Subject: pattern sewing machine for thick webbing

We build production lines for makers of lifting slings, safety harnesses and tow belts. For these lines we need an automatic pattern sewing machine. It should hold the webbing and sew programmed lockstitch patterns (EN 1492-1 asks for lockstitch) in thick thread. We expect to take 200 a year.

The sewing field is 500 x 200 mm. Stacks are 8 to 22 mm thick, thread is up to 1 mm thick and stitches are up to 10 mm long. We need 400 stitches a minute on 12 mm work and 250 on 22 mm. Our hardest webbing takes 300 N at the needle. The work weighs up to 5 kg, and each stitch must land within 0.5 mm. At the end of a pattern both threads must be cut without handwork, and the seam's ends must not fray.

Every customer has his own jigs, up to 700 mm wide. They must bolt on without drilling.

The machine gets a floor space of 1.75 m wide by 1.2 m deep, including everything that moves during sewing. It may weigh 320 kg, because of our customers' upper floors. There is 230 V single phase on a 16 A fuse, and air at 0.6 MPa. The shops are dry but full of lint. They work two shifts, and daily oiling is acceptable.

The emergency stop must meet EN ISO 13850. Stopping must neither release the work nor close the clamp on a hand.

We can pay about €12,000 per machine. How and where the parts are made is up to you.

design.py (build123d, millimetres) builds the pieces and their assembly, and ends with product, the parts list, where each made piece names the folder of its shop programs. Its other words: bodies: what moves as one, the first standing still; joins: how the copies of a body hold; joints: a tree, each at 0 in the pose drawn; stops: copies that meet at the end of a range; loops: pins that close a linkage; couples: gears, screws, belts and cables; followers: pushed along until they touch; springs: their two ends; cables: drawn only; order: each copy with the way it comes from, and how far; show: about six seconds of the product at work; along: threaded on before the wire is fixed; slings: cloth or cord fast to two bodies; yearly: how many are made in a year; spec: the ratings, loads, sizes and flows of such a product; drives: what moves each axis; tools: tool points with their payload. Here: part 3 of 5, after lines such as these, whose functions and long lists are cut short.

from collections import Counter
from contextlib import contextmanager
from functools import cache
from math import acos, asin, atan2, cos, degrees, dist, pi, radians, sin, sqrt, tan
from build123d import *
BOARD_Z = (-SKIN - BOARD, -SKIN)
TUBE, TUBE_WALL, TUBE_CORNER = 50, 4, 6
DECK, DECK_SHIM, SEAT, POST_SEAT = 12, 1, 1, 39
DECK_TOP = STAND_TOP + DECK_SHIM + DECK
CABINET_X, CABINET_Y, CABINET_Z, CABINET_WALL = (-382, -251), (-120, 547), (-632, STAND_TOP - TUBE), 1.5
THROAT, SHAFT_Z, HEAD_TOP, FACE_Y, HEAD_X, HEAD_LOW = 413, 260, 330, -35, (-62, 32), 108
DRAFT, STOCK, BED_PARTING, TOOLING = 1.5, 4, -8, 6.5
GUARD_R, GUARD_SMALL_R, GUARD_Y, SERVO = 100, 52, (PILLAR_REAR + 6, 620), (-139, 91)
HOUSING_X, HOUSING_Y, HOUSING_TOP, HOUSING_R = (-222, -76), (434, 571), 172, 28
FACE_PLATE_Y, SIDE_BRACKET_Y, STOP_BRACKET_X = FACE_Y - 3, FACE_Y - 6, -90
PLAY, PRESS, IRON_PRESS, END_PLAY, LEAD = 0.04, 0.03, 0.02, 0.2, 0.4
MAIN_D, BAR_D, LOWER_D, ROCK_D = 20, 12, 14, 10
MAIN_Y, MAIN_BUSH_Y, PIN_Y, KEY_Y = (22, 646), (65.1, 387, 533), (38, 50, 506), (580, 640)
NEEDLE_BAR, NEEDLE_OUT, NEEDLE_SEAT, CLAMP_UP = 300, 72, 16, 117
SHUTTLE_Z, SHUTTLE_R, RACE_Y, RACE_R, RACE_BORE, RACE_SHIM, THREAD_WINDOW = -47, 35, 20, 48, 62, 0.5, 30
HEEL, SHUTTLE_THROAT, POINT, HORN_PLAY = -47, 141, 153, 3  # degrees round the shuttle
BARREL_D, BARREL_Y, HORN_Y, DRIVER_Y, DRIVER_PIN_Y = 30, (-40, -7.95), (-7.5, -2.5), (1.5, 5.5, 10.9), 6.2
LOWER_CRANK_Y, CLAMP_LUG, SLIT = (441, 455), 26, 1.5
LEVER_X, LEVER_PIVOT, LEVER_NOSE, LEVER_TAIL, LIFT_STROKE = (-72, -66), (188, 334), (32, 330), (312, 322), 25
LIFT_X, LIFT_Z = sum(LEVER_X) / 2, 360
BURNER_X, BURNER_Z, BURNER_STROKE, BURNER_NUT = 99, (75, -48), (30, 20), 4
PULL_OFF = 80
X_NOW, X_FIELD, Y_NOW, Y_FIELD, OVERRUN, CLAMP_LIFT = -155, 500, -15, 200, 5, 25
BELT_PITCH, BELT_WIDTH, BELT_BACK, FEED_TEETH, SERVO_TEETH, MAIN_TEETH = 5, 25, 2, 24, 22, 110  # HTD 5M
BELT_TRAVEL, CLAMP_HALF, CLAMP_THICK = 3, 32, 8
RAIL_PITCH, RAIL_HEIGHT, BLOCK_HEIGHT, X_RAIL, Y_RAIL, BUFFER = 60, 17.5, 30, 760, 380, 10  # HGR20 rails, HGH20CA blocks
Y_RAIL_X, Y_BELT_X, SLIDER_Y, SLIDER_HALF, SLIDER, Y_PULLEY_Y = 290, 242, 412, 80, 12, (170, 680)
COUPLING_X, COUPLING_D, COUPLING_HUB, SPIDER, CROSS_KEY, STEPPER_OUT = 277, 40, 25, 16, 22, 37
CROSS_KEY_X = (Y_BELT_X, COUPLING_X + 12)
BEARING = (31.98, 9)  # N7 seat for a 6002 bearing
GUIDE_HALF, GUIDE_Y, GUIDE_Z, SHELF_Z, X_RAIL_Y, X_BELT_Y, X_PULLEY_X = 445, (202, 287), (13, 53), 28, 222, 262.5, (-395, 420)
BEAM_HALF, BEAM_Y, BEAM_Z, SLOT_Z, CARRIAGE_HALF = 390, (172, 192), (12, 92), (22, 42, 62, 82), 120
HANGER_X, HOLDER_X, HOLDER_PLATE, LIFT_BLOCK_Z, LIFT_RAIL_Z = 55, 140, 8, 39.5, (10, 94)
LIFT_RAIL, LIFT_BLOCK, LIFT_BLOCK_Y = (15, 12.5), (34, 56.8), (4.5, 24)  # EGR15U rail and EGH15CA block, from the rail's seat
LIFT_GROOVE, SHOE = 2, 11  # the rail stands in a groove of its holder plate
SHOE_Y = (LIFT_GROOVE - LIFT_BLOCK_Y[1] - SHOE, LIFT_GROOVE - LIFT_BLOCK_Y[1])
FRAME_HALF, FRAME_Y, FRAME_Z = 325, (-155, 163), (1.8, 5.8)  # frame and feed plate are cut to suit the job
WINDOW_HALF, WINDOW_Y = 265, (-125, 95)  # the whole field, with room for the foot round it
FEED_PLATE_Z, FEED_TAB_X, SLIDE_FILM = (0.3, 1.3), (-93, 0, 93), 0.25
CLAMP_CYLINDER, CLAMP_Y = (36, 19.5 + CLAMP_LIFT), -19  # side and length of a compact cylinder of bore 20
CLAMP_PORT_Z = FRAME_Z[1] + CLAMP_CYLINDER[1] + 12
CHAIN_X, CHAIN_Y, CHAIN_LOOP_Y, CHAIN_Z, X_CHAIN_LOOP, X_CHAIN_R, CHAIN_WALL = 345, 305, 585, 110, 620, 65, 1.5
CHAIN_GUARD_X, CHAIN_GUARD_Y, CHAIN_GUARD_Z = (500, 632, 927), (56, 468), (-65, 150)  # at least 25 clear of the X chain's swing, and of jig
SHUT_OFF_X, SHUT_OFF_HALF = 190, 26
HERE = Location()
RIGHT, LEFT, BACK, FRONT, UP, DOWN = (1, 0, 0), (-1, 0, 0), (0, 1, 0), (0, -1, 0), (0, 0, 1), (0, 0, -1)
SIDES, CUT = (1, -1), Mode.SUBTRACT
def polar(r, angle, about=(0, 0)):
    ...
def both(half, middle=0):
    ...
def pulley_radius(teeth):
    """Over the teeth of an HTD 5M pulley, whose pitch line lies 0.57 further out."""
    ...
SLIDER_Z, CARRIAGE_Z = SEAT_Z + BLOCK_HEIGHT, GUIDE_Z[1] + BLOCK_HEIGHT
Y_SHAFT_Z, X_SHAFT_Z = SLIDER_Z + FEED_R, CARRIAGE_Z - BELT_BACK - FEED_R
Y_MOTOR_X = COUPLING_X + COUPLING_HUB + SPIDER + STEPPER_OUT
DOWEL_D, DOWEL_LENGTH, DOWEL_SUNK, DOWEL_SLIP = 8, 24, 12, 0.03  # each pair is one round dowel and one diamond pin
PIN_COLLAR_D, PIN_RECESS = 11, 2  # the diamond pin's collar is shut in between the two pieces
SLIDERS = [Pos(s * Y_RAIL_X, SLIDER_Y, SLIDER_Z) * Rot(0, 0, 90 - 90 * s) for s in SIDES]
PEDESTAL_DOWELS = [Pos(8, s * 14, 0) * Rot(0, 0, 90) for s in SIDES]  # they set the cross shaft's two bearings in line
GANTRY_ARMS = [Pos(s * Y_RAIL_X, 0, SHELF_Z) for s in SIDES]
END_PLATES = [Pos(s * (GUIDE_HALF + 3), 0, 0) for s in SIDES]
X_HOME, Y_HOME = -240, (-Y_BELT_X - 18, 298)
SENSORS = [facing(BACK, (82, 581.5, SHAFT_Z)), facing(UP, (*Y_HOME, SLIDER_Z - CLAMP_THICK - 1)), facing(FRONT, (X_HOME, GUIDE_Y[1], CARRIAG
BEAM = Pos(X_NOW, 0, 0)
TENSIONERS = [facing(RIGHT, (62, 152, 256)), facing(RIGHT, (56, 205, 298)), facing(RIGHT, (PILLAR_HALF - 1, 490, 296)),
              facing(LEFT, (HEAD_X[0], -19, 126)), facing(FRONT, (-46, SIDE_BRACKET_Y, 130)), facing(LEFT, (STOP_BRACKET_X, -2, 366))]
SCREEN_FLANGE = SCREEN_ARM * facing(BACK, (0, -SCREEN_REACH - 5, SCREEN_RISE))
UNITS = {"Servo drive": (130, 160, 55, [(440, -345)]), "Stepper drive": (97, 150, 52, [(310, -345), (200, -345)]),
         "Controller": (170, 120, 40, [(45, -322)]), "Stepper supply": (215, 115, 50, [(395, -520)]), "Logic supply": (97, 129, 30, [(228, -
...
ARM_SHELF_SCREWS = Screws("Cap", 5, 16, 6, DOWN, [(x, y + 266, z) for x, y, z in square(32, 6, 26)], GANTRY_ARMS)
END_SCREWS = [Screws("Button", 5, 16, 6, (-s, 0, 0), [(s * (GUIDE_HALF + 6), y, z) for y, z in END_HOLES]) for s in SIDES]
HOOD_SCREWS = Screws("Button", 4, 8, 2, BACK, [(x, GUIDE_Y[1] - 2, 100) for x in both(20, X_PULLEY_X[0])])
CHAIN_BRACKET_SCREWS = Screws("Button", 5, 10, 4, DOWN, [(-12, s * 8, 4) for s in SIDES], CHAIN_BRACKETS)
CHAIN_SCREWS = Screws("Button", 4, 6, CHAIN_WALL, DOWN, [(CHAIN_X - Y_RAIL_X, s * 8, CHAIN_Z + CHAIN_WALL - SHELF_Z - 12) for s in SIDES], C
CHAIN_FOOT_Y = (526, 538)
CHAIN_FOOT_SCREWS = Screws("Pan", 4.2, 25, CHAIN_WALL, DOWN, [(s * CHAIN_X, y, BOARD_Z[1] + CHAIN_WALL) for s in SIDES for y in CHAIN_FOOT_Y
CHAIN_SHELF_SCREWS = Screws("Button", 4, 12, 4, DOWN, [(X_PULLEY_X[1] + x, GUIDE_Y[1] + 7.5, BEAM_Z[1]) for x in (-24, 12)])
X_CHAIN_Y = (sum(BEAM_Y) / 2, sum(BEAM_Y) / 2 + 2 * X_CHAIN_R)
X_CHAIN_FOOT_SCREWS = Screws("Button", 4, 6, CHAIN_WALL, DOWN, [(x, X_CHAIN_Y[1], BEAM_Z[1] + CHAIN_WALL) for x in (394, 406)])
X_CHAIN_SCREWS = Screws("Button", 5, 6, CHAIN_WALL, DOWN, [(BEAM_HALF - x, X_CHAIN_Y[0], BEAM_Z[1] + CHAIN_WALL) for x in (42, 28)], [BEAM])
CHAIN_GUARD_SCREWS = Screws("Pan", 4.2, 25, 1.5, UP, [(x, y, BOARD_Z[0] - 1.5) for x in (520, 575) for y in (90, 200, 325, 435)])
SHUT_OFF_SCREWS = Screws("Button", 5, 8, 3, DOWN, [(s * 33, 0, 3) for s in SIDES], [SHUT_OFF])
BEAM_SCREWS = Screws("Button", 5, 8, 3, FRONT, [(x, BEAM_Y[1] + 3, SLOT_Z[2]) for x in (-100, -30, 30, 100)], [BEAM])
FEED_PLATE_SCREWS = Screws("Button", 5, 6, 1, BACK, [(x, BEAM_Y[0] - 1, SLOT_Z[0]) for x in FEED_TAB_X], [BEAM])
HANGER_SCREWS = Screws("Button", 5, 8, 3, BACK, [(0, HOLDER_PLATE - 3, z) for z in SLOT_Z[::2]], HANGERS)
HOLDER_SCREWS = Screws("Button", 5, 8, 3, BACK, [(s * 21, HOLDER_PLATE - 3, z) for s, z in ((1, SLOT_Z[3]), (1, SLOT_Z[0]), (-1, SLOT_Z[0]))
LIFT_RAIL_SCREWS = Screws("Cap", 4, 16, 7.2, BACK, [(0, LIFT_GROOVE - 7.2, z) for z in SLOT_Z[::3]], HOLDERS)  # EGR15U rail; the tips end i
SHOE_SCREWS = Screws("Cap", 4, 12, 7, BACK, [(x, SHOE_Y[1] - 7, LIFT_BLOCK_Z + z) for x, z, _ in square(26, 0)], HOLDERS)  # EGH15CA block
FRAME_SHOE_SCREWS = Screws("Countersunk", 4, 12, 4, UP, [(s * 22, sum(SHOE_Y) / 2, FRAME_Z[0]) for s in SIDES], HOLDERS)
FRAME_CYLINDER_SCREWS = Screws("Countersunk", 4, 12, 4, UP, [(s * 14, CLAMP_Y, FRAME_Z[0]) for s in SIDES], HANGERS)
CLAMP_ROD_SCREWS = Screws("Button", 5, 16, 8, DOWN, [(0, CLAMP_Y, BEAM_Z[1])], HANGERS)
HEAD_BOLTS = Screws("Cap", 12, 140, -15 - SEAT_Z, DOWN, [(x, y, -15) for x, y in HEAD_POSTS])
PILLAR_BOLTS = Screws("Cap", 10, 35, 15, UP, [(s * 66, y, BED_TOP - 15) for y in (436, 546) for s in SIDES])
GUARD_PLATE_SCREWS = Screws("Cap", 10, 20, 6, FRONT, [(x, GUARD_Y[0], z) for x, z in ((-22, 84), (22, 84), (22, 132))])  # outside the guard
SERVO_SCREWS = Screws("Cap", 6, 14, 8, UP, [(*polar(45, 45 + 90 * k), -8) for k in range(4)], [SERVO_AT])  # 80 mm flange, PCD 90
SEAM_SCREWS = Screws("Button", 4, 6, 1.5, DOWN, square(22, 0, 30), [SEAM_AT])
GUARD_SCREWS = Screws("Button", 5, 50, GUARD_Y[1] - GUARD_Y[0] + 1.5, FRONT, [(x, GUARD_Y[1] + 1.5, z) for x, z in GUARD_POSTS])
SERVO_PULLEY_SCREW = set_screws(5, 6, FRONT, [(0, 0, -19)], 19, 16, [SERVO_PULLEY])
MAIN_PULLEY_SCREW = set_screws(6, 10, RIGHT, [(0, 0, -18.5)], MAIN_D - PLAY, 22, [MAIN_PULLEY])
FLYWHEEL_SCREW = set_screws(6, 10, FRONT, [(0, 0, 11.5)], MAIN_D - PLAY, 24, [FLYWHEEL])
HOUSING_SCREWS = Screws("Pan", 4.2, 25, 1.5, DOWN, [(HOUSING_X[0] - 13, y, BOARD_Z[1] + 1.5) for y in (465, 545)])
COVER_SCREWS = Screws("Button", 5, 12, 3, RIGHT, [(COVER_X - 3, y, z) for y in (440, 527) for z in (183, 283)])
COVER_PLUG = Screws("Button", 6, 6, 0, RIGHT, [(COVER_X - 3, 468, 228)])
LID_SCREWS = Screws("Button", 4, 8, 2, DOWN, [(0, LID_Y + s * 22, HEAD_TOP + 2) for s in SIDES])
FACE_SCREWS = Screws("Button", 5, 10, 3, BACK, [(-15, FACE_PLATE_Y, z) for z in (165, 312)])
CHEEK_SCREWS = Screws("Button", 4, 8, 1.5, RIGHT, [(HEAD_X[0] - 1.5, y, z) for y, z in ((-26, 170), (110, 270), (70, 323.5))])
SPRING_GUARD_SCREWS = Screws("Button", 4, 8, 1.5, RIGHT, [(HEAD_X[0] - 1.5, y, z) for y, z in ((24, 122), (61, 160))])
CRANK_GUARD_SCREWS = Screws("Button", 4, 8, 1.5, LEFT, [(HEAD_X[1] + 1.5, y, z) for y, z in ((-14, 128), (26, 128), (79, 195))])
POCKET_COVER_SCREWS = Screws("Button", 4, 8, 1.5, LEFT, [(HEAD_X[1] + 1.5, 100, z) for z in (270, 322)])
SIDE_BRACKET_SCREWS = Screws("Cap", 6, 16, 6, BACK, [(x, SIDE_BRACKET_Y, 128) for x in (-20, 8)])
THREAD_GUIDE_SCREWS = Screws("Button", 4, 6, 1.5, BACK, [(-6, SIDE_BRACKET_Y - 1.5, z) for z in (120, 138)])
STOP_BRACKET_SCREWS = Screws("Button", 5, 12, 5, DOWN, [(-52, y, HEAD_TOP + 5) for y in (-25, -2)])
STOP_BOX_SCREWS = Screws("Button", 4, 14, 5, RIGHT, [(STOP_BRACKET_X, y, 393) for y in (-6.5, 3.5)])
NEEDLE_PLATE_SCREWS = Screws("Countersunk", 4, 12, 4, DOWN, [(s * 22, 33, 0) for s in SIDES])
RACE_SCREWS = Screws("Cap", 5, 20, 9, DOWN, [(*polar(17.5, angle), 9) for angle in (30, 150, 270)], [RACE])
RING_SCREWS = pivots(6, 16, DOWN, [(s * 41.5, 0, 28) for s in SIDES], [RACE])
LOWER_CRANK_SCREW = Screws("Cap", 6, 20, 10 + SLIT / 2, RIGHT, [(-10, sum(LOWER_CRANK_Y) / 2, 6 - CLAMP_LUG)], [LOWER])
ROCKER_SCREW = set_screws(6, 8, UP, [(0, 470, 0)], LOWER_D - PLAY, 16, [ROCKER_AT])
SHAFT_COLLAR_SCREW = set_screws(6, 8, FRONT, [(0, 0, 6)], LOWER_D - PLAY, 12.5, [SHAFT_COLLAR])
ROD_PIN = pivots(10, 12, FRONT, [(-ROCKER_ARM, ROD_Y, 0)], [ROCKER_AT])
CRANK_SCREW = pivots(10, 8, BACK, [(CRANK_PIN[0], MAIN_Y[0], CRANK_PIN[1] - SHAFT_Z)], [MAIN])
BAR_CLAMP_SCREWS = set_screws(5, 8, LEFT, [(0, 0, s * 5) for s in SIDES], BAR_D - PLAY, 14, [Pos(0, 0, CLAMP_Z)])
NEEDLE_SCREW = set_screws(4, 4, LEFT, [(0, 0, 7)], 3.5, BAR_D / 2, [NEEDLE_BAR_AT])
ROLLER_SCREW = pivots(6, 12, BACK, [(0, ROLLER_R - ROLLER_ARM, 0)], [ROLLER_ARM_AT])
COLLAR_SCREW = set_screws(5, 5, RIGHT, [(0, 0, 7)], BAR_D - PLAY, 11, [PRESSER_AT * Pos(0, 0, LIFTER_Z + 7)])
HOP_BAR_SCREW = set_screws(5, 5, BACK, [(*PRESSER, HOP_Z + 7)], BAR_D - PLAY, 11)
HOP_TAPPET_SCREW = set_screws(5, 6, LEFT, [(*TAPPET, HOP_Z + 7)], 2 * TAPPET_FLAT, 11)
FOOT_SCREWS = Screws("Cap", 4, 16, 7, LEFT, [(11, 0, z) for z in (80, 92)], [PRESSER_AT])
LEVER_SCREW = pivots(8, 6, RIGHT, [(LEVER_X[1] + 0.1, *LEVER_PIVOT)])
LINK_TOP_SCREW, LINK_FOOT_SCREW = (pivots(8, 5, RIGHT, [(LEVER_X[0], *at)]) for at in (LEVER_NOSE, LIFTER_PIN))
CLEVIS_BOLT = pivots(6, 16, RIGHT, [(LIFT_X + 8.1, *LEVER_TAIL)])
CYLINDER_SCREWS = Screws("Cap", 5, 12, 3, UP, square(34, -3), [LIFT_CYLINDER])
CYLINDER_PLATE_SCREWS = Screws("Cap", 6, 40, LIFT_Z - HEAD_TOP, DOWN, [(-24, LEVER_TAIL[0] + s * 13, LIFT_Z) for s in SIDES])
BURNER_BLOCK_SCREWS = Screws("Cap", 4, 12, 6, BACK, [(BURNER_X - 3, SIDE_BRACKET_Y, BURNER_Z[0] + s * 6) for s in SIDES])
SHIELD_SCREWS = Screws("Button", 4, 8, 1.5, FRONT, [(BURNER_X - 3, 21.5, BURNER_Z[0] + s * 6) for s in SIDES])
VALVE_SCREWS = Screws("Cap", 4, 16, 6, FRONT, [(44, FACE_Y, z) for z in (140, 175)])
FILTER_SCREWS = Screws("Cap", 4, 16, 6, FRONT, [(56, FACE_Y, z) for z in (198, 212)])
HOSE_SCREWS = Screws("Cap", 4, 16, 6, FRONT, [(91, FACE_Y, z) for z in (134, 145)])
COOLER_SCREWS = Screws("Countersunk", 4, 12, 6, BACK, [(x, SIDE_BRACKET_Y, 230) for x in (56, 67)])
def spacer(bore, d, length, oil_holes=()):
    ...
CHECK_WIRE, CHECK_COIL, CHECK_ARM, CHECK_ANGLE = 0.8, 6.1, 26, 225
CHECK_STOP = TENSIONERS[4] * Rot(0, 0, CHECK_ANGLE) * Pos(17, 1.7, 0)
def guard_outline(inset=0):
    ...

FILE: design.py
def make_guard_back():
    span = (GUARD_Y[1], GUARD_Y[1] + 1.5)
    with BuildPart() as back:
        prism("Y", guard_outline(), span)
        prism("Y", disc(56, (0, SHAFT_Z)), span, CUT)
        GUARD_SCREWS.clear()
    return back.part


def make_guard_post():
    return spacer(5.5, 14, GUARD_Y[1] - GUARD_Y[0])


def make_motor_housing():
    (front, rear), low = HOUSING_Y, BOARD_Z[1] + 4
    with BuildPart() as housing:
        prism("X", folded(1.5, (rear, 134), (rear, HOUSING_TOP, HOUSING_R), (front, HOUSING_TOP, HOUSING_R), (front, low)), (HOUSING_X[0] + 1.5, HOUSING_X[1]))
        block((-86, HOUSING_X[1]), both(3, front), (low, 34), CUT)
    return housing.part


def make_louvre_plate():
    x, (front, rear), low = HOUSING_X[0], HOUSING_Y, BOARD_Z[1]
    with BuildPart() as plate:
        prism("Y", folded(1.5, (x - 21, low), (x + 1.5, low), (x + 1.5, HOUSING_TOP)), HOUSING_Y)
        prism("X", outline((front, low), (rear, low), (rear, HOUSING_TOP, HOUSING_R + 1.5), (front, HOUSING_TOP, HOUSING_R + 1.5)), (x - 30, x + 5), Mode.INTERSECT)
        with BuildSketch(across("X", x)):
            with Locations(((front + rear) / 2, 92)):
                with GridLocations(58, 9, 2, 9):
                    SlotOverall(50, 4)
        extrude(amount=1.5, mode=CUT)
        HOUSING_SCREWS.clear()
    return plate.part


def make_stop_bracket():
    with BuildPart() as bracket:
        prism("Y", folded(5, (STOP_BRACKET_X, 400), (STOP_BRACKET_X, HEAD_TOP), (-43, HEAD_TOP)), (-34, 10))
        block(both(8, STOP_BRACKET_X), (-34, -13), (388, 400), CUT)
        hole(TENSIONERS[5].position, RIGHT, 5, 5, "tapped")
        STOP_BRACKET_SCREWS.clear()
        STOP_BOX_SCREWS.clear()
    return bracket.part

def make_side_bracket():
    with BuildPart() as bracket:
        prism("Y", outline((HEAD_X[0], 110, 3), (80, 110, 6), (80, 62, 3), (103, 62, 3), (103, 153, 3), (74, 153, 6), (74, 240, 3), (34, 240, 3), (34, 151, 2),
                           (HEAD_X[0], 151, 3)), (SIDE_BRACKET_Y, FACE_Y))
        hole(TENSIONERS[4].position, BACK, 5, 6, "tapped")
        hole((TENSIONERS[4] * Pos(*polar(-CHECK_COIL, CHECK_ANGLE))).position, BACK, 1.5, 6)
        hole(CHECK_STOP.position, BACK, 3 - PRESS, 6, "reamed")
        THREAD_GUIDE_SCREWS.tap(through=6)
        for screws in (SIDE_BRACKET_SCREWS, BURNER_BLOCK_SCREWS, VALVE_SCREWS, FILTER_SCREWS, HOSE_SCREWS, COOLER_SCREWS):
            screws.clear()
    return bracket.part


def make_burner_block():
    ledge = BURNER_Z[0] - BURNER_NUT
    with BuildPart() as mount:
        block(both(7, BURNER_X - 3), (FACE_Y, 20), both(12, BURNER_Z[0]))
        prism("Z", rect((PULL_OFF - 10, BURNER_X), (FACE_Y, 20), 3), (BURNER_Z[0] - 12, ledge))
        hole((PULL_OFF, 0, ledge), DOWN, 8, 8, "tapped", pitch=1)
        BURNER_BLOCK_SCREWS.tap()
        SHIELD_SCREWS.tap()
    return mount.part


def make_burner_shield():
    with BuildPart() as shield:
        prism("Y", outline((82, 36, 4), (150, 36, 4), (150, 85, 6), (118, 122, 6), (82, 122, 4)), (20, 21.5))
        for x, z, length in ((88, 60, 18), (126, 76, 26)):
            prism("Y", web((x, z, 2), (*polar(length, -62, (x, z)), 2)), (20, 21.5), CUT)
        SHIELD_SCREWS.clear()
    return shield.part


# ---------------------------------------------------------------- Y feed under the table

def make_stop_block():
    with BuildPart() as stop:
        prism("X", outline((-20, 0), (20, 0), (20, 10), (7, 10, 2.6), (7, 45, 3), (-7, 45, 3), (-7, 10, 2.6), (-20, 10)), (0, 16))
        hole((0, 0, 36), RIGHT, 6, 16, "tapped")
        Y_STOP_SCREWS.clear()
    return stop.part


def tooth_grooves(x, zs):
    """Grooves that take twelve teeth of the belt."""
    with BuildSketch(mode=Mode.PRIVATE) as sketch:
        with Locations((x, 0)):
            with GridLocations(1, BELT_PITCH, 1, 12):
                SlotOverall(BELT_WIDTH + 3, 3.2)
    prism("Z", sketch.sketch, zs, CUT)


def make_slider():
    with BuildPart() as slider:
        prism("Z", outline((24, -SLIDER_HALF, 3), (24, SLIDER_HALF, 3), (-24, SLIDER_HALF, 3), (-24, CLAMP_HALF, 10), (-72, CLAMP_HALF, 3),
                           (-72, -CLAMP_HALF, 3), (-24, -CLAMP_HALF, 10), (-24, -SLIDER_HALF, 3)), (0, SLIDER))
        tooth_grooves(Y_BELT_X - Y_RAIL_X, (0, 2.2))
        SLIDER_SCREWS.clear(sunk=SLIDER - SLIDER_SCREWS.grip)
        POST_SCREWS.clear(sunk=SLIDER - POST_SCREWS.grip)
        Y_CLAMP_SCREWS.clear(SLIDERS[0], sunk=SLIDER - Y_CLAMP_SCREWS.grip)
    return slider.part


def make_belt_clamp():
    with BuildPart() as clamp:
        prism("Z", rect(both(23), both(CLAMP_HALF), 2), (-CLAMP_THICK, 0))
        block(both(BELT_WIDTH / 2 + 0.3), both(CLAMP_HALF), (-BELT_BACK, 0), CUT)
        tooth_grooves(0, (-BELT_BACK - 2.2, 0))
        Y_CLAMP_SCREWS.tap(through=CLAMP_THICK)
    return clamp.part


def make_gantry_post():
    with BuildPart() as post:
        prism("X", rect(both(25), (SLIDER, GUIDE_Z[0] - SLIDER_Z)), both(6))
        POST_SCREWS.tap()
        ARM_POST_SCREWS.tap(SLIDERS[0])
    return post.part


def pedestal():
    top = Y_SHAFT_Z - DECK_TOP + 22
    prism("X", outline((-38, 0), (38, 0), (38, 14), (22, 14, 3.5), (22, top, 12), (-22, top, 12), (-22, 14, 3.5), (-38, 14)), (0, 16))


def make_bearing_block():
    centre = (0, Y_SHAFT_Z - DECK_TOP)
    with BuildPart() as housing:
        pedestal()
        prism("X", disc(BEARING[0], centre), (0, BEARING[1]), CUT)
        chamfer(housing.faces().sort_by(Axis.X)[0].inner_wires()[0].edges(), 0.5)
        prism("X", disc(28, centre), (BEARING[1], 16), CUT)
        for pin in PEDESTAL_DOWELS:
            hole(pin.position, UP, DOWEL_D + DOWEL_SLIP, DOWEL_LENGTH - DOWEL_SUNK + 2, "reamed", blind=True, sink=9)
        PEDESTAL_SCREWS.clear()
    return housing.part


def make_idler_block():
    with BuildPart() as housing:
        pedestal()
        Y_AXLES.tap(through=16)
        IDLER_SCREWS.tap(through=14)
    return housing.part


def cross_key_plan(x):
    return web(*[(end, 0, 2.5) for end in both(CROSS_KEY / 2 - 2.5, x)])


def make_cross_shaft():
    with BuildPart() as shaft:
        shafting("X", 15, (-Y_BELT_X - 33, COUPLING_X + COUPLING_HUB))
        for x in CROSS_KEY_X:  # DIN 6885 keys 5 x 5
            prism("Z", cross_key_plan(x), (-4.5, -8), CUT)
    return shaft.part


def make_belt_skirt():
    with BuildPart() as skirt:
        prism("Y", folded(1.5, (0, 82), (0, 0), (22, 0)), both(250))
        SKIRT_SCREWS.clear()
    return skirt.part


def make_coupling_guard():
    (front, rear), top = both(30, Y_PULLEY_Y[1]), Y_SHAFT_Z + 23
    with BuildPart() as guard:
        prism("X", folded(1.5, (front, DECK_TOP + 6), (front, top), (rear, top), (rear, DECK_TOP), (rear + 22, DECK_TOP)), (COUPLING_X - 1, Y_MOTOR_X - 12))
        COUPLING_GUARD_SCREWS.clear()
    return guard.part


def make_y_motor_plate():
    low = DECK_TOP - Y_SHAFT_Z
    with BuildPart() as plate:
        prism("Z", outline((-61, low), (61, low), (61, low + 10), (44, low + 10, 4), (44, 44, 5), (-44, 44, 5), (-44, low + 10, 4), (-61, low + 10)), (0, 10))
        prism("Z", disc(73.1), (0, 10), CUT)  # NEMA 34 pilot
        Y_MOTOR_SCREWS.tap(through=10)
        Y_PLATE_SCREWS.clear()
    return plate.part


# ---------------------------------------------------------------- gantry

def make_gantry_arm():
    low = GUIDE_Z[0] - SHELF_Z
    with BuildPart() as arm:
        prism("Z", outline((-25, 244, 3), (25, 244, 3), (25, 330), (16, SLIDER_Y + 26, 3), (-16, SLIDER_Y + 26, 3), (-25, 330)), (low, 12))
        block(both(30), (240, GUIDE_Y[1] + 3), (low, 0), CUT)
        ARM_POST_SCREWS.clear(sunk=6.5)
        ARM_SHELF_SCREWS.clear(sunk=12 - ARM_SHELF_SCREWS.grip)
        for place in GANTRY_ARMS:
            CHAIN_BRACKET_SCREWS.tap(place)
    return arm.part


def make_x_guide():
    (front, rear), (low, top), span = GUIDE_Y, GUIDE_Z, both(GUIDE_HALF)
    with BuildPart() as guide:
        prism("X", outline((front, low, 1), (rear, low, 1), (rear, SHELF_Z, 1), (front + 40, SHELF_Z, 1), (front + 40, top, 1), (front, top, 1)), span)
        prism("X", rect((front + 6, front + 34), (low + 6, 27), 3), span, CUT)
        with drilling():
            for screws in (X_RAIL_SCREWS, X_STOP_SCREWS, X_PLATE_SCREWS, IDLER_PLATE_SCREWS, SWITCH_PLATE_SCREWS, *END_SCREWS):
                screws.tap(HERE)
            ARM_SHELF_SCREWS.tap(HERE, through=SHELF_Z - low)
    return guide.part


def make_end_plate():
    with BuildPart() as plate:
        prism("X", outline((GUIDE_Y[0] - 2, GUIDE_Z[0], 2), (GUIDE_Y[1], GUIDE_Z[0], 2), (GUIDE_Y[1], 88, 2), (244, 88), (GUIDE_Y[0] - 2, 68, 4)), both(3))
        END_SCREWS[1].clear(END_PLATES[1])
    return plate.part


def make_pulley_hood():
    with BuildPart() as hood:
        prism("X", folded(2, (GUIDE_Y[1] - 2, 106), (GUIDE_Y[1] - 2, 90), (242.5, 90), (242.5, 56)), (-GUIDE_HALF + 1, -300))
        block((-380, -300), (240, 249), (50, 90), CUT)
        HOOD_SCREWS.clear()
    return hood.part


def make_x_motor_plate():
    x, span = X_PULLEY_X[0], (GUIDE_Y[1], GUIDE_Y[1] + 10)
    with BuildPart() as plate:
        prism("Y", outline((x - 45, 11, 3), (x + 68, 11, 3), (x + 68, 32), (x + 45, 70), (x + 45, X_SHAFT_Z + 43, 4), (x - 45, X_SHAFT_Z + 43, 4)), span)
        prism("Y", disc(46, (x, X_SHAFT_Z)), span, CUT)
        prism("Y", disc(73.1, (x, X_SHAFT_Z)), (span[1], span[1] - 2.5), CUT)  # NEMA 34 pilot
        X_MOTOR_SCREWS.tap(HERE, through=10)
        HOOD_SCREWS.tap(through=10)
        X_PLATE_SCREWS.clear(sunk=10 - X_PLATE_SCREWS.grip)
    return plate.part


def make_idler_plate():
    x, face = X_PULLEY_X[1], GUIDE_Y[1]
    with BuildPart() as plate:
        prism("Y", rect((x - 56, x + 22), (GUIDE_Z[0], BEAM_Z[1] - 4), 2), (face, face + 15))
        hole((x, face, X_SHAFT_Z), BACK, 32, 0.6, "flat", blind=True)
        X_AXLE.tap(through=14.4)
        IDLER_PLATE_SCREWS.slot(RIGHT)
        CHAIN_SHELF_SCREWS.tap()
    return plate.part


def make_switch_plate():
    (left, right), top = both(20, X_HOME), CARRIAGE_Z + 14
    with BuildPart() as plate:
        prism("Y", outline((left, GUIDE_Z[0], 2), (right, GUIDE_Z[0], 2), (right, 30, 4), (X_HOME + 8, top, 4), (X_HOME - 8, top, 4), (left, 30, 4)),
              (GUIDE_Y[1], GUIDE_Y[1] + 8))
        hole(SENSORS[2].position, BACK, 8, 8, "tapped", pitch=1)
        SWITCH_PLATE_SCREWS.clear()
    return plate.part


def make_chain_shelf():
    with BuildPart() as shelf:
        prism("Z", rect((384, GUIDE_HALF), (GUIDE_Y[1] - 2, X_CHAIN_Y[1] + 13), 4), (BEAM_Z[1] - 4, BEAM_Z[1]))
        CHAIN_SHELF_SCREWS.clear()
        X_CHAIN_FOOT_SCREWS.tap(through=4)
    return shelf.part


def make_chain_bracket():
    top = CHAIN_Z - SHELF_Z - 16
    with BuildPart() as bracket:
        prism("Y", folded(4, (-22, 0), (14, 0), (14, top), (CHAIN_X - Y_RAIL_X + 15, top)), both(16))
        CHAIN_BRACKET_SCREWS.clear()
        CHAIN_SCREWS.tap(through=4)
    return bracket.part


def make_chain_guard():
    (tail, mouth, end), low, top = CHAIN_GUARD_X, BOARD_Z[0] - 1.5, CHAIN_GUARD_Z[1]
    with BuildPart() as guard:  # open toward the table; its floor is screwed under the front board
        prism("Y", folded(1.5, (tail, low), (end, low), (end, top), (mouth, top)), CHAIN_GUARD_Y)
        CHAIN_GUARD_SCREWS.clear()
    return guard.part


def make_guard_cheek():
    (tail, mouth, end), (low, top) = CHAIN_GUARD_X, CHAIN_GUARD_Z
    with BuildPart() as plate:  # its lower edge stiffens the floor where that leaves the table
        prism("Y", outline((tail, low, 3), (end, low, 3), (end, top, 3), (mouth, top, 3), (mouth, BOARD_Z[0], 3), (tail, BOARD_Z[0])), (0, 1.5))
    return plate.part


# ---------------------------------------------------------------- beam, holders and frame

def t_slot(at, turn):
    """A 6 mm slot of the 20 series, opening toward turn."""
    half = [(1, 3.1), (-1.8, 3.1), (-1.8, 5.5), (-3.4, 5.5), (-6.1, 2.8)]
    return Pos(*at) * Rot(0, 0, turn) * outline(*half, *[(u, -v) for u, v in half[::-1]])


def make_beam():
    middle = sum(BEAM_Y) / 2
    with BuildPart() as beam:
        with BuildSketch(across("X", -BEAM_HALF)):
            add(rect(BEAM_Y, BEAM_Z, 1.5))
            add([t_slot((y, z), turn) for y, turn in zip(BEAM_Y, (180, 0)) for z in SLOT_Z], mode=CUT)
            add([t_slot((middle, z), turn) for z, turn in zip(BEAM_Z, (-90, 90))], mode=CUT)
            add([rect(both(8, middle), both(2.7, z + 10), 1) for z in SLOT_Z[:3]], mode=CUT)
        extrude(amount=2 * BEAM_HALF)
    return beam.part


def make_carriage():
    front, half = BEAM_Y[1], CARRIAGE_HALF
    with BuildPart() as carriage:
        prism("Z", outline((-half, front), (half, front), (half, 245, 3), (CLAMP_HALF, 245, 10), (CLAMP_HALF, 286, 3), (-CLAMP_HALF, 286, 3),
                           (-CLAMP_HALF, 245, 10), (-half, 245, 3)), (CARRIAGE_Z, CARRIAGE_Z + 10))
        block(both(half), (front, front + 7), (54, CARRIAGE_Z))
        CARRIAGE_SCREWS.clear(sunk=5.5)
        X_CLAMP_SCREWS.clear(BEAM, sunk=5.5)
        BEAM_SCREWS.clear(sunk=4)
    return carriage.part


def make_cylinder_hanger():
    with BuildPart() as hanger:
        prism("Y", rect(both(24), (14, BEAM_Z[1]), 2), (0, HOLDER_PLATE))
        block(both(7), (CLAMP_Y - 8, 0), (BEAM_Z[1] - 8, BEAM_Z[1]))
        HANGER_SCREWS.clear(sunk=5)
        CLAMP_ROD_SCREWS.clear()
    return hanger.part


def make_holder_plate():
    with BuildPart() as plate:
        prism("Y", rect(both(32), LIFT_RAIL_Z, 2), (0, HOLDER_PLATE))
        block(both(LIFT_RAIL[0] / 2 + 0.05), (0, LIFT_GROOVE), LIFT_RAIL_Z, CUT)
        HOLDER_SCREWS.clear(sunk=5)
        LIFT_RAIL_SCREWS.tap(through=HOLDER_PLATE - LIFT_GROOVE)
    return plate.part


def make_frame_shoe():
    with BuildPart() as shoe:
        prism("Y", outline((-30, FRAME_Z[1]), (30, FRAME_Z[1]), (30, 30, 2), (20, 30, 3.5), (20, 60, 3), (-20, 60, 3), (-20, 30, 3.5), (-30, 30, 2)), SHOE_Y)
        SHOE_SCREWS.clear(sunk=4)
        FRAME_SHOE_SCREWS.tap()
    return shoe.part


def frame_plate(zs):
    prism("Z", rect(both(FRAME_HALF), FRAME_Y, 28), zs)
    prism("Z", rect(both(WINDOW_HALF), WINDOW_Y, 3), zs, CUT)


def make_work_frame():
    with BuildPart() as frame:
        frame_plate(FRAME_Z)
        for side in SIDES:
            prism("Z", rect(both(10, side * HOLDER_X), both(12, FRAME_Y[1]), 2), FRAME_Z, CUT)
        FRAME_SHOE_SCREWS.clear(BEAM)
        FRAME_CYLINDER_SCREWS.clear(BEAM)
    return frame.part


def make_feed_plate():
    low, face = FEED_PLATE_Z[0], BEAM_Y[0]
    with BuildPart() as plate:
        frame_plate(FEED_PLATE_Z)
        prism("X", folded(1, (FRAME_Y[1], low), (face, low), (face, 30)), both(FEED_TAB_X[-1] + 12))  # screwed on from the front
        for left, right in zip(FEED_TAB_X, FEED_TAB_X[1:]):
            prism("Y", rect((left + 12, right - 12), (13, 40), 2), both(2, face), CUT)
        FEED_PLATE_SCREWS.clear()
    return plate.part


def make_slide_film():
    with BuildPart() as film:
        frame_plate((FEED_PLATE_Z[0] - SLIDE_FILM, FEED_PLATE_Z[0]))
    return film.part


def make_grip_facing():
    span = (FEED_PLATE_Z[1], FRAME_Z[0])
    with BuildPart() as tape:
        prism("Z", rect(both(WINDOW_HALF + 35), (WINDOW_Y[0] - 25, WINDOW_Y[1] + 35), 10), span)
        prism("Z", rect(both(WINDOW_HALF), WINDOW_Y, 3), span, CUT)
    return tape.part


def make_interface_board():
    with BuildPart() as board:
        prism("Z", rect(both(PCB[0] / 2), both(PCB[1] / 2)), (0, 1.6))
        for at in square(PCB[0] - 10, 1.6, PCB[1] - 10):
            hole(at, DOWN, 3.2, 1.6)
    return board.part


# ---------------------------------------------------------------- bought parts

def hexagon(flats):
    with BuildSketch() as sketch:
        RegularPolygon(flats / 2, 6, major_radius=False)
    return sketch.sketch


@cache
def screw(kind, d, length):
    r = d / 2
    shank = [(r, 0.12 * d - length), (0.38 * d, -length), (0, -length)]
    point = [(r, d - length), (0.15, -length), (0, -length)]
    with BuildPart() as part:
        if kind == "Cap":
            turned((0, d), (CAP_HEAD[d] / 2 - 0.08 * d, d), (CAP_HEAD[d] / 2, 0.9 * d), (CAP_HEAD[d] / 2, 0), (r, 0), *shank)
            prism("Z", hexagon(HEX_KEY[d]), (d, 0.45 * d), CUT)
        elif kind == "Button":
            turned((0, 0.55 * d), (0.45 * d, 0.55 * d), (0.86 * d, 0.22 * d), (0.95 * d, 0.08 * d), (0.95 * d, 0), (r, 0), *shank)
            prism("Z", hexagon(0.62 * d), (0.55 * d, 0.2 * d), CUT)
        elif kind == "Countersunk":
            turned((0, 0), (1.12 * d, 0), (r, -0.62 * d), *shank)
            prism("Z", hexagon(0.62 * d), (0, -0.44 * d), CUT)
        elif kind == "Set":
            turned((0, 0), (0.4 * d, 0), (r, -0.1 * d), *shank)
            prism("Z", hexagon(r), (0, -0.39 * d), CUT)
        elif kind == "Hex":
            turned((0, 0), (r, 0), *shank)
            prism("Z", hexagon(CAP_HEAD[d]), (0, 0.66 * d))
        elif kind == "Shoulder":
            head, top, neck, end = {6: 5, 8: 6.5, 10: 8, 12: 9}[d], {6: 4.5, 8: 5.5, 10: 7, 12: 8}[d], SHOULDER_THREAD[d] / 2, -length - END_PLAY
            turned((0, top), (head - 0.5, top), (head, top - 0.5), (head, 0), (r - PLAY / 2, 0), (r - PLAY / 2, end), (neck, end), (neck, end - d + 0.6),
                   (neck - 0.6, end - d), (0, end - d))
            prism("Z", hexagon(r), (top, top / 2), CUT)
        else:
            head = [(0, 0), (d, 0), (r, -r)] if kind == "Wood" else [(0, 3.5), (2.6, 3.5), (4, 2), (4, 0), (r, 0)]
            turned(*head, *point)
            for xs, ys in ((both(r), both(0.1 * d)), (both(0.1 * d), both(r))):
                block(xs, ys, (head[0][1], head[0][1] - 0.4 * d), CUT)
    return part.part


def screws(name):
    return [place * screw(p.kind, p.d, p.length) for p in Screws.patterns if p.name == name for place in p.places]


def revolved(*profile):
    with BuildPart() as part:
        turned(*profile)
    return part.part


def dowel(d, length):
    return revolved((0, 0), (0.4 * d, 0), (d / 2, 0.1 * d), (d / 2, length - 0.1 * d), (0.4 * d, length), (0, length))


def make_diamond_pin():
    """Its two lands stand across the line to the round dowel, so the distance between the holes may stray."""
    collar = (DOWEL_SUNK - PIN_RECESS, DOWEL_SUNK - END_PLAY)
    with BuildPart() as pin:
        add(dowel(DOWEL_D, DOWEL_LENGTH))
        prism("Z", disc(PIN_COLLAR_D), collar)
        with BuildSketch(across("Z", collar[1])):
            Circle(DOWEL_D)
            add(outline((3.4, 0), (0, 6), (-3.4, 0), (0, -6)), mode=CUT)
        extrude(amount=DOWEL_LENGTH, mode=CUT)
    return pin.part


def neck_pin(length):
    return revolved((0, 0), (1.6, 0), (2, 0.4), (2, length - 5), (1.4, length - 5), (1.4, length - 3), (2, length - 3), (2, length), (0, length))


def ring(bore, d, z0, z1):
    return revolved((bore / 2, z0), (d / 2, z0), (d / 2, z1), (bore / 2, z1))


def nut(d, flats, height):
    with BuildPart() as part:
        prism("Z", hexagon(flats), (0, height))
        hole((0, 0, 0), UP, d, height)
    return part.part


def clinch_nut(d, outside, height):
    return revolved((d / 2, -0.9), (NUT_SEAT[d] / 2, -0.9), (NUT_SEAT[d] / 2, 0), (outside / 2, 0), (outside / 2, height), (d / 2, height))


def bought_threads(pattern, depth, piece_at=None):
    """Cuts the tapped holes of a bought unit."""
    with drilling():
        for mouth, way in pattern.axes(piece_at, pattern.grip):
            hole(mouth, way, pattern.d, depth)


def make_tube_cap():
    with BuildPart() as cap:
        prism("Z", rect(both(TUBE / 2), both(TUBE / 2), TUBE_CORNER), (0, 2))
        prism("Z", rect(both(TUBE / 2 - TUBE_WALL), both(TUBE / 2 - TUBE_WALL), 2), (0, -7))
        prism("Z", rect(both(19), both(19), 2), (0, -7), CUT)
    return cap.part


def make_hole_plug():
    r = TOOLING / 2 + 0.05
    return revolved((0, -8), (r - 0.5, -8), (r, -7), (r, 0), (5.5, 0), (5.5, 1.5, 1), (0, 1.5))


def make_tie_mount():
    with BuildPart() as part:
        prism("X", rect(both(8), both(2.7), 1), (0, 8))
        prism("X", rect(both(8), both(6), 2), (-9, 0))
        block((-7, -2), both(5), both(6), CUT)
    return part.part


def rail(length):
    half = [(10, 0), (10, 5), (7.5, 8), (7.5, 10), (10, 12.5), (10, 15), (7.5, RAIL_HEIGHT)]
    with BuildPart() as part:
        prism("X", outline(*half, *[(-y, z) for y, z in half[::-1]]), both(length / 2))
        with drilling():
            for x in rail_holes(length):
                hole((x, 0, RAIL_HEIGHT), DOWN, 9.5, RAIL_HEIGHT - 9)
                hole((x, 0, 9), DOWN, 6, 9)
    return part.part


def make_ball_block():
    half = [(10.04, 0), (10.04, 5), (7.55, 8), (7.55, 10), (10.04, 12.5), (10.04, 15), (7.55, RAIL_HEIGHT + 0.04)]
    with BuildPart() as part:
        block(both(25), both(22), (4.6, BLOCK_HEIGHT))
        block(both(38.75), both(21), (4.6, BLOCK_HEIGHT - 1))
        prism("X", outline(*half, *[(-y, z) for y, z in half[::-1]]), both(40), CUT)
        for at in square(36, BLOCK_HEIGHT, 32):
            hole(at, DOWN, 5, 7)
    return part.part


def lift_rail_section(gap=0):
    side = LIFT_RAIL[0] / 2 + gap
    half = [(x, LIFT_GROOVE - up) for x, up in ((side, 0), (side, 6.5), (side - 1.5, 8), (side, 9.5), (side, LIFT_RAIL[1] + gap))]
    return outline(*half, *[(-x, y) for x, y in half[::-1]])


def make_lift_rail():
    with BuildPart() as part:
        prism("Z", lift_rail_section(), LIFT_RAIL_Z)
        LIFT_RAIL_SCREWS.clear(sunk=LIFT_RAIL[1] - LIFT_RAIL_SCREWS.grip)
    return part.part


def make_lift_block():
    with BuildPart() as part:
        block(both(LIFT_BLOCK[0] / 2), (SHOE_Y[1], LIFT_GROOVE - LIFT_BLOCK_Y[0]), both(LIFT_BLOCK[1] / 2, LIFT_BLOCK_Z))
        prism("Z", lift_rail_section(0.04), LIFT_RAIL_Z, CUT)
        bought_threads(SHOE_SCREWS, 6)
    return part.part


def make_slot_nut():
    half = [(2.9, -0.8), (2.9, -1.8), (5.2, -1.8), (5.2, -3.3), (3.3, -5.2)]
    with BuildPart() as part:
        prism("X", outline(*half, *[(-y, z) for y, z in half[::-1]]), both(5))
        hole((0, 0, 0), DOWN, 5, 6)
    return part.part


def make_slot_cover():
    half = [(BEAM_Y[0] + depth, z) for depth, z in ((0, 3.1), (1.8, 3.1), (1.8, 3.4), (3.5, 2.9), (3.5, 2.5), (0.6, 2.5))]
    with BuildPart() as part:
        prism("X", outline(*half, *[(y, -z) for y, z in half[::-1]]), (-BEAM_HALF, -HOLDER_X - 42))
    return part.part


def key_block(bore, span, mode=Mode.ADD):
    """A DIN 6885 key under a shaft on Z, or its way in the hub."""
    width, out = (5, 2) if bore < 17 else (6, 2.5)
    block(both(width / 2), (-bore / 2 - out - 0.3 * (mode == CUT), 0), span, mode)

def pulley(teeth, bore, hub, hub_span, set_screw=None, nose=False):
    """An HTD 5M pulley for a 25 mm belt, about its middle."""
    r = pulley_radius(teeth)
    with BuildPart() as part:
        with BuildSketch(Plane.XY.offset(-13.5)):
            Circle(r)
            with PolarLocations(r - 0.5, teeth):
                Circle(1.55, mode=CUT)
        extrude(amount=27)
        add([ring(0, 2 * r + 7, -15, -13.5), ring(0, 2 * r + 7, 13.5, 15), ring(0, hub, *hub_span), *[ring(0, 20, -17, -15)] * nose])
        with drilling():
            hole((0, 0, -30), UP, bore, 60)
            if set_screw:
                set_screw.tap(through=(hub - bore) / 2 + 2)
        if teeth == MAIN_TEETH:
            add([ring(hub, 146, -15, -5), ring(hub, 146, 5, 15)], mode=CUT)
            block(both(3), (0, 12.8), both(30), CUT)
        elif set_screw:
            key_block(bore, both(30), CUT)
    return part.part


def make_y_phasing_pulley():
    """Its hub is clamped once the gantry has been set square."""
    with BuildPart() as part:
        add(pulley(FEED_TEETH, 15, 36, (15, 29), nose=True))
        block(both(SLIT / 2), (0, 20), (16, 29), CUT)
        block(both(20), (0, 20), (15, 16), CUT)
        Y_PHASING_SCREW.clear(sunk=12)
        Y_PHASING_SCREW.tap(through=15)
    return part.part


def belt(axis, middle, *wheels):
    with BuildPart() as part:
        prism(axis, web(*[(u, v, r + BELT_BACK) for u, v, r in wheels]), both(BELT_WIDTH / 2, middle))
        prism(axis, web(*wheels), both(BELT_WIDTH / 2, middle), CUT)
    return part.part


def motor(size, length, flange, pilot, shaft, pattern):
    """A square motor behind its flange face, with the corners relieved for its screws and an encoder cap at the back."""
    with BuildPart() as part:
        prism("Z", rect(both(size / 2), both(size / 2), 4), (0, -flange))
        with BuildSketch(Plane.XY.offset(-flange)):
            Rectangle(size, size)
            with GridLocations(size, size, 2, 2):
                RectangleRounded(29, 29, 6, mode=CUT)
        extrude(amount=flange + 28 - length)
        prism("Z", rect(both(size / 2 - 8), both(size / 2 - 8), 18), (28 - length, -length))
        prism("Z", disc(pilot), (0, 2))
        turned((0, 2), (shaft / 2 + 0.03, 2), (shaft / 2 + 0.03, -18), (25, -18), (25, 40 - length), (0, 40 - length), mode=CUT)
        pattern.clear()
    return part.part


def rotor(length, shaft, out):
    with BuildPart() as part:
        turned((0, out), (shaft / 2 - 0.5, out), (shaft / 2, out - 0.5), (shaft / 2, -18.1), (24.7, -18.1), (24.7, 40.1 - length), (0, 40.1 - length))
        key_block(shaft, (out - 27, out - 2))
    return part.part


def make_coupling():
    r, near, far = COUPLING_D / 2, COUPLING_HUB, COUPLING_HUB + SPIDER
    with BuildPart() as part:  # each shaft ends at the spider
        turned((7.5, 0), (r, 0), (r, near), (r - 1, near), (r - 1, far), (r, far), (r, near + far), (7, near + far), (7, far), (9, far), (9, near), (7.5, near))
        for span in ((0, near), (far, near + far)):
            key_block(15, span, CUT)
        for pattern in COUPLING_SCREWS:
            pattern.tap(through=15)
    return part.part


def make_shaft_collar():
    with BuildPart() as part:
        sleeve(LOWER_D, 25, 12)
        SHAFT_COLLAR_SCREW.tap(through=8)
    return part.part


def make_key():
    with BuildPart() as part:
        prism("Z", web((0, KEY_Y[0] + 3, 3), (0, KEY_Y[1] - 3, 3)), (6.5, 12.5))
    return part.part


def make_cross_key():
    with BuildPart() as part:
        prism("Z", cross_key_plan(0), (-4.5, -9.5))
    return part.part


def make_needle():
    with BuildPart() as part:
        turned((0, NEEDLE_SEAT), (1.75, NEEDLE_SEAT), (1.75, -12), (1.4, -16), (1.4, 8 - NEEDLE_OUT), (0.1, -NEEDLE_OUT), (0, -NEEDLE_OUT))
        prism("Y", web((0, 9 - NEEDLE_OUT, 0.65), (0, 12 - NEEDLE_OUT, 0.65)), both(2), CUT)
    return part.part


def make_shuttle():
    mouth, back = BARREL_Y
    with BuildPart() as part:
        prism("Y", sector(6, SHUTTLE_R - PLAY, HEEL, SHUTTLE_THROAT), (back, -2.05))
        for depth, short, front in ((3.8, 8, -5), (2, 4, -3.5), (1, 0, -2.5)):  # the rib runs out into the point, 0.15 from the needle
            prism("Y", sector(SHUTTLE_R - depth, SHUTTLE_R - PLAY, HEEL, POINT - short), (front, -1.55))
        prism("Y", disc(BARREL_D), BARREL_Y)
        fillet(part.faces().sort_by(Axis.Y)[0].edges(), 1.5)
        prism("Y", disc(BARREL_D - 4), (mouth, -10), CUT)
        prism("Y", disc(5.9), (mouth + 1, -10))
    return part.part


def make_bobbin():
    r = BARREL_D / 2 - 2.1
    return revolved((3, 0), (r, 0), (r, 1), (4, 1), (4, 27), (r, 27), (r, 28), (3, 28))


def make_check_spring():
    """Wound 90 degrees further than it sits; one leg lies in the side bracket, and the arm presses on its stop."""
    r, top = CHECK_WIRE / 2, 4.6
    with BuildPart() as part:
        add(ring(2 * CHECK_COIL - 1, 2 * CHECK_COIL + 1, 0, top))
        prism("Z", disc(CHECK_WIRE, (-CHECK_COIL, 0)), (-3, 1))
        prism("X", disc(CHECK_WIRE, (0, top - 0.6)), (CHECK_COIL, CHECK_ARM - 3))
        with Locations((CHECK_ARM, 0, top - 0.6)):
            Torus(3, r + 0.05)
    return part.part


def make_lift_cylinder():
    with BuildPart() as part:
        with BuildSketch():
            RectangleRounded(45, 45, 5)
            with PolarLocations(22.5, 4):
                with Locations((0, -7), (0, 7)):
                    Rectangle(4, 3, mode=CUT)
        extrude(amount=56)
        turned((0, 0), (6.03, 0), (6.03, 10), (16, 10), (16, 20 + LIFT_STROKE), (0, 20 + LIFT_STROKE), mode=CUT)
        for z in (12, 44):
            prism("Y", disc(10, (0, z)), (22, 38))
        bought_threads(CYLINDER_SCREWS, 11)
    return part.part


def make_lift_piston():
    pin = LEVER_TAIL[1] - LIFT_Z
    with BuildPart() as part:
        turned((0, 20), (15.97, 20), (15.97, 10), (6, 10), (6, -26), (0, -26))
        prism("X", outline((-8, -25.5), (-8, pin - 8, 6), (8, pin - 8, 6), (8, -25.5)), both(8.1))
        block(both(3.2), both(9), (pin - 9, -28), CUT)
        hole((9, 0, pin), LEFT, 6, 18)
    return part.part


def make_clamp_cylinder():
    side, top = CLAMP_CYLINDER[0], FRAME_Z[1] + CLAMP_CYLINDER[1]
    with BuildPart() as part:
        prism("Z", rect(both(side / 2), both(side / 2, CLAMP_Y), 3), (FRAME_Z[1], top))
        prism("Z", disc(20, (0, CLAMP_Y)), (11, 17 + CLAMP_LIFT), CUT)
        prism("Z", disc(10.06, (0, CLAMP_Y)), (17 + CLAMP_LIFT, top), CUT)
        for s in SIDES:
            prism("Z", disc(9, (s * 13, CLAMP_Y)), (top, CLAMP_PORT_Z))
        bought_threads(FRAME_CYLINDER_SCREWS, 10)
    return part.part


def make_clamp_piston():
    with BuildPart() as part:
        prism("Z", disc(19.94, (0, CLAMP_Y)), (11 + CLAMP_LIFT, 17 + CLAMP_LIFT))
        prism("Z", disc(10, (0, CLAMP_Y)), (17 + CLAMP_LIFT, BEAM_Z[1] - 8))
        bought_threads(CLAMP_ROD_SCREWS, 10)
    return part.part


def burner_cylinder(stroke):
    with BuildPart() as part:
        turned((0, -12), (4, -12), (4, 0), (6.5, 0), (6.5, 26 + stroke), (3, 26 + stroke), (3, 34 + stroke), (0, 34 + stroke))
        prism("Z", hexagon(4.26), (-12, 11), CUT)
        prism("Z", disc(10), (10, 16 + stroke), CUT)
    return part.part


def burner_piston(stroke):
    with BuildPart() as part:
        prism("Z", disc(4), (-33, -18))
        prism("Z", hexagon(4.2), (-18, 10 + stroke))
        prism("Z", disc(9.94), (10 + stroke, 16 + stroke))
    return part.part


def make_hot_knife():
    tip = BURNER_STROKE[1] - BURNER_X - BURNER_NUT - 2.5  # at full stroke it is 2.5 past the needle hole's middle
    with BuildPart() as part:
        block(both(5), (-6, 43), (-33, -23))
        prism("Y", outline((-2.5, -33), (-2.5, tip, 2), (2.5, tip, 2), (2.5, -33)), (42, 43))
        block(both(1), (42, 43), (tip + 2, -33), CUT)
        hole((0, 0, -33), UP, 4, 10)
    return part.part


def make_upper_hot_knife():
    """The cold ceramic heel lands on the seam's end, and holds the hot loop 1 mm above work of any thickness."""
    with BuildPart() as part:
        block(both(5), both(6), (-43, -23))
        prism("Z", rect((-13, 0), both(6), 3), (-42, -41))
        prism("Z", rect((-11.5, -5), both(4.5), 1.5), (-42, -41), CUT)
        hole((0, 0, -23), DOWN, 4, 12)
    return part.part


def chain(axis, span, centre, radius, runs, open_side):
    """A one-piece cable chain 20 high, whose links stand on a thin band: a half turn about centre, and two runs that end in open links at runs."""
    (u, v), (near, far), wall = centre, span, CHAIN_WALL

    def band(inner, outer):
        with BuildSketch() as sketch:
            add(Pos(u, v) * sector(radius + inner, radius + outer, -90, 90))
            add([rect((end, u), (v + side * (radius + inner), v + side * (radius + outer))) for side, end in zip(SIDES, runs)])
        return sketch.sketch

    def gaps(width):
        with BuildSketch() as sketch:
            with Locations(centre):
                with PolarLocations(radius + 2, round(radius / 7), -80, 160, endpoint=True):
                    Rectangle(20, width)
            with Locations([(at, v + side * (radius + 2)) for side, end in zip(SIDES, runs) for at in range(int(u) - 12, int(end) + 36, -22)]):
                Rectangle(width, 20)
        return sketch.sketch

    prism(axis, band(-10, 10), span)
    prism(axis, band(wall - 10, 10 - wall), (near + wall, far - wall), CUT)
    for width, cheeks in ((8, 5), (1, 0)):
        extrude(across(axis, (near + far) / 2) * gaps(width), (far - near) / 2 - cheeks, both=True, mode=CUT)
    for side, end in zip(SIDES, runs):
        low = v + side * radius - 10 + wall
        prism(axis, rect((end, end + 30), (low, low + (20 - 2 * wall if open_side else 20))), (near + wall, far if open_side else far - wall), CUT)


def make_y_chain():
    radius = (CHAIN_Z - BOARD_Z[1]) / 2
    with BuildPart() as part:
        chain("X", both(15), (CHAIN_LOOP_Y, CHAIN_Z + 10 - radius), radius, (CHAIN_Y - 16, CHAIN_FOOT_Y[0] - 9), False)
        CHAIN_SCREWS.clear(Pos(CHAIN_X, 0, 0))
        CHAIN_FOOT_SCREWS.clear(Pos(CHAIN_X, 0, 0))
    return part.part


def make_x_chain():
    with BuildPart() as part:
        chain("Z", (BEAM_Z[1], BEAM_Z[1] + 30), (X_CHAIN_LOOP, sum(X_CHAIN_Y) / 2), X_CHAIN_R, (385, X_NOW + BEAM_HALF - 50), True)
        X_CHAIN_SCREWS.clear(HERE)
        X_CHAIN_FOOT_SCREWS.clear()
    return part.part


def make_fan():
    with BuildPart() as part:
        prism("Z", rect(both(40), both(40), 4), (-CABINET_WALL, -CABINET_WALL - 25))
        prism("Z", disc(76), (0, -30), CUT)
        prism("Z", disc(32), (-4, -24))
        with BuildSketch(Plane.XY.offset(-10)):
            add([sector(15, 39, 360 * k / 7, 360 * k / 7 + 32) for k in range(7)])
        extrude(amount=2)
        FAN_SCREWS.clear()
    return part.part


def make_fan_guard():
    with BuildPart() as part:
        with BuildSketch():
            for r in (38, 30, 22, 14):
                Circle(r + 0.8)
                Circle(r - 0.8, mode=CUT)
            for turn in (45, 135):
                Rectangle(100, 2.4, rotation=turn)
            with GridLocations(71.5, 71.5, 2, 2):
                Circle(4.2)
        extrude(amount=1.5)
        FAN_SCREWS.clear()
    return part.part


def make_gland():
    with BuildPart() as part:
        turned((3.5, -8), (6, -8), (6, 5.5), (8.4, 5.5), (8.4, 16), (6, 22), (3.5, 22))
        add(nut(12, 15, 3.5))
    return part.part


def make_cable_bush():
    with BuildPart() as part:  # eight barbed fingers catch behind the flange
        turned((11, -2), (13.5, -2), (13.5, 0), (11.85, 0), (11.85, 5.3), (12.4, 5.3), (12.4, 5.8), (11.5, 8.5), (11, 8.5))
        with BuildSketch():
            with PolarLocations(12, 8):
                Rectangle(4, 3)
        extrude(amount=9, mode=CUT)
    return part.part


def make_earth_lug():
    with BuildPart() as part:
        prism("Z", web((0, 0, 5), (12, 0, 2)), (1, 2))
        prism("X", disc(4.6, (0, 3)), (9, 17))
        hole((0, 0, 0), UP, 5.3, 3)
    return part.part


def make_hinge_pin():
    with BuildPart() as part:
        turned((0, -25), (5, -25, 2), (5, 0), (2.5, 0), (2.5, 12), (0, 12))
        block((0, 6), both(2), (-22, 0))
    return part.part


def make_hinge_socket():
    with BuildPart() as part:
        turned((0, 25), (5, 25, 2), (5, 0), (2.53, 0), (2.53, 13), (0, 13))
        block(both(1.5), (-6, -4), (0, 22))
    return part.part


def make_lock_case():
    with BuildPart() as part:
        prism("Z", rect(both(14), both(45), 12), (0, 8))
        fillet(part.faces().sort_by(Axis.Z)[-1].edges(), 2.5)
        prism("Z", flatted(19, 16), (0, -12.4))
        prism("Z", rect(both(8), (-36, 12), 7), (8, 5), CUT)
        hole((0, 0, 8), DOWN, 12.06, 21)
    return part.part


def make_lock_cam():
    with BuildPart() as part:
        prism("Z", disc(12), (7, -12.5))
        prism("Z", rect((-9, 50), both(9), 4), (-12.5, -15.5))
        block(both(0.8), both(4), (7, 2), CUT)
    return part.part


def unit(name):
    """A cased unit with two ears, a terminal strip and cooling slots."""
    width, height, depth, _ = UNITS[name]
    with BuildPart() as part:
        prism("Z", rect(both(width / 2), both(height / 2), 2), (0, depth - 8))
        block(both(10), both(height / 2 + 10), (0, 3))
        block(both(width / 2 - 5), (height / 2 - 14, height / 2 - 2), (depth - 8, depth))
        with BuildSketch(Plane.XY.offset(depth - 8)):
            with GridLocations(9, 1, width // 14, 1):
                Rectangle(3, height - 36)
        extrude(amount=-3, mode=CUT)
        UNIT_SCREWS[name].clear()
    return part.part


def make_manifold():
    with BuildPart() as part:
        block(both(64), both(18), (0, 4))
        block(both(52), both(18), (4, 20))
        with Locations((0, 0, 32)):
            with GridLocations(20, 1, 5, 1):
                Box(18, 60, 24)
        MANIFOLD_SCREWS.clear()
    return part.part


def make_regulator():
    low = -DECK - REGULATOR_SCREWS.grip
    with BuildPart() as part:  # its bracket is screwed under the deck, so that it comes out downward with the table in place
        block(both(20), (-7, 15), (low, -DECK))
        block(both(20), (13, 15), (low, 20))
        block(both(20), (14, 48), (0, 36))
        prism("Z", disc(30, (0, 31)), (-75, 70))
        prism("X", disc(12, (31, 14)), (20, 55))  # plug for the shop's air line
        REGULATOR_SCREWS.clear()
    return part.part


def make_blow_gun():
    with BuildPart() as part:
        prism("Z", web((0, -3, 9), (0, -20, 4)), (7, 11))
        prism("Z", web((0, -24, 9), (0, -47, 12), (0, -80, 8)), (1, 17))
        hole((0, -3, 0), UP, 12, 12)  # the eye lifts over the peg's head
    return part.part


def make_switch_box():
    with BuildPart() as part:
        prism("Y", rect(both(45), (-46, 0), 4), both(30))
        block(both(59), both(10), (-3, 0))
        SWITCH_SCREWS.clear()
    return part.part


def make_switch_button():
    with BuildPart() as part:
        prism("Y", rect(both(13), (-40, -16), 3), (-30, -38))
    return part.part


PANEL = SCREEN_FLANGE.inverse() * Pos(400, 200, 330) * Rot(70, 0, 0)


def make_screen():
    with BuildPart() as part:
        with BuildSketch(Plane(PANEL)):
            RectangleRounded(188, 132, 10)
        extrude(amount=16, both=True)
        fillet(part.edges().filter_by(lambda edge: abs(edge.length - 32) > 0.1), 4)
        prism("Z", disc(66), (0, -30))
        with BuildSketch(Plane(PANEL).offset(15)):
            Rectangle(140, 88)
        extrude(amount=3, mode=CUT)
        bought_threads(SCREEN_SCREWS, 9)
    return part.part


def make_screen_glass():
    with BuildPart() as part:
        with BuildSketch(Plane(PANEL).offset(15)):
            Rectangle(140, 88)
        extrude(amount=0.8)
    return part.part


def make_stop_box():
    with BuildPart() as part:  # the reset button is on its back
        prism("Y", rect((-85, -43), (386, 430), 2), (-13, 39))
        prism("Y", disc(28, (-64, 408)), (-13, -28))
        bought_threads(STOP_BOX_SCREWS, 11)
    return part.part


def make_cooling_valve():
    with BuildPart() as part:
        prism("Z", rect((26, 58), (FACE_Y - 34, SIDE_BRACKET_Y), 3), (126, 187))
        bought_threads(VALVE_SCREWS, 12)
    return part.part


def make_air_filter():
    with BuildPart() as part:
        prism("Z", rect((44, 68), (FACE_Y - 26, SIDE_BRACKET_Y), 4), (189, 240))
        bought_threads(FILTER_SCREWS, 12)
    return part.part


def make_shut_off_block():
    with BuildPart() as part:
        block(both(40), both(9), (0, 3))
        block(both(SHUT_OFF_HALF), both(9), (3, 28))
        SHUT_OFF_SCREWS.clear()
    return part.part


def make_vortex_tube():
    with BuildPart() as part:
        block((51.5, 72), (FACE_Y, 8), (223, 237))
        with Locations((63, 8, 0)):
            add(revolved((0, 196), (5, 196), (5, 212), (10, 212), (10, 246), (8, 248), (8, 286), (9, 286), (9, 294), (6.5, 294), (6.5, 412), (0, 412)))
        bought_threads(COOLER_SCREWS, 10)
    return part.part


HOSE = [(91, -50, 122), (95, -60, 98), (68, -76, 84), (28, -70, 84), (10, -50, 86)]


def make_hose_base():
    with BuildPart() as part:
        prism("Z", rect(both(9, 91), (FACE_Y - 24, SIDE_BRACKET_Y), 5), (128, 151))
        bought_threads(HOSE_SCREWS, 12)
    return part.part


def make_cooling_hose():
    path, links = Edge.make_spline([Vector(p) for p in HOSE]), 12
    with BuildPart() as part:
        with Locations([Plane(path @ (k / links), z_dir=path % (k / links)) for k in range(links + 1)]):
            Sphere(7.5)
        block((70, 110), (-70, -30), (128, 140), CUT)
        block((-10, 30), (-45, -30), (70, 100), CUT)
    return part.part
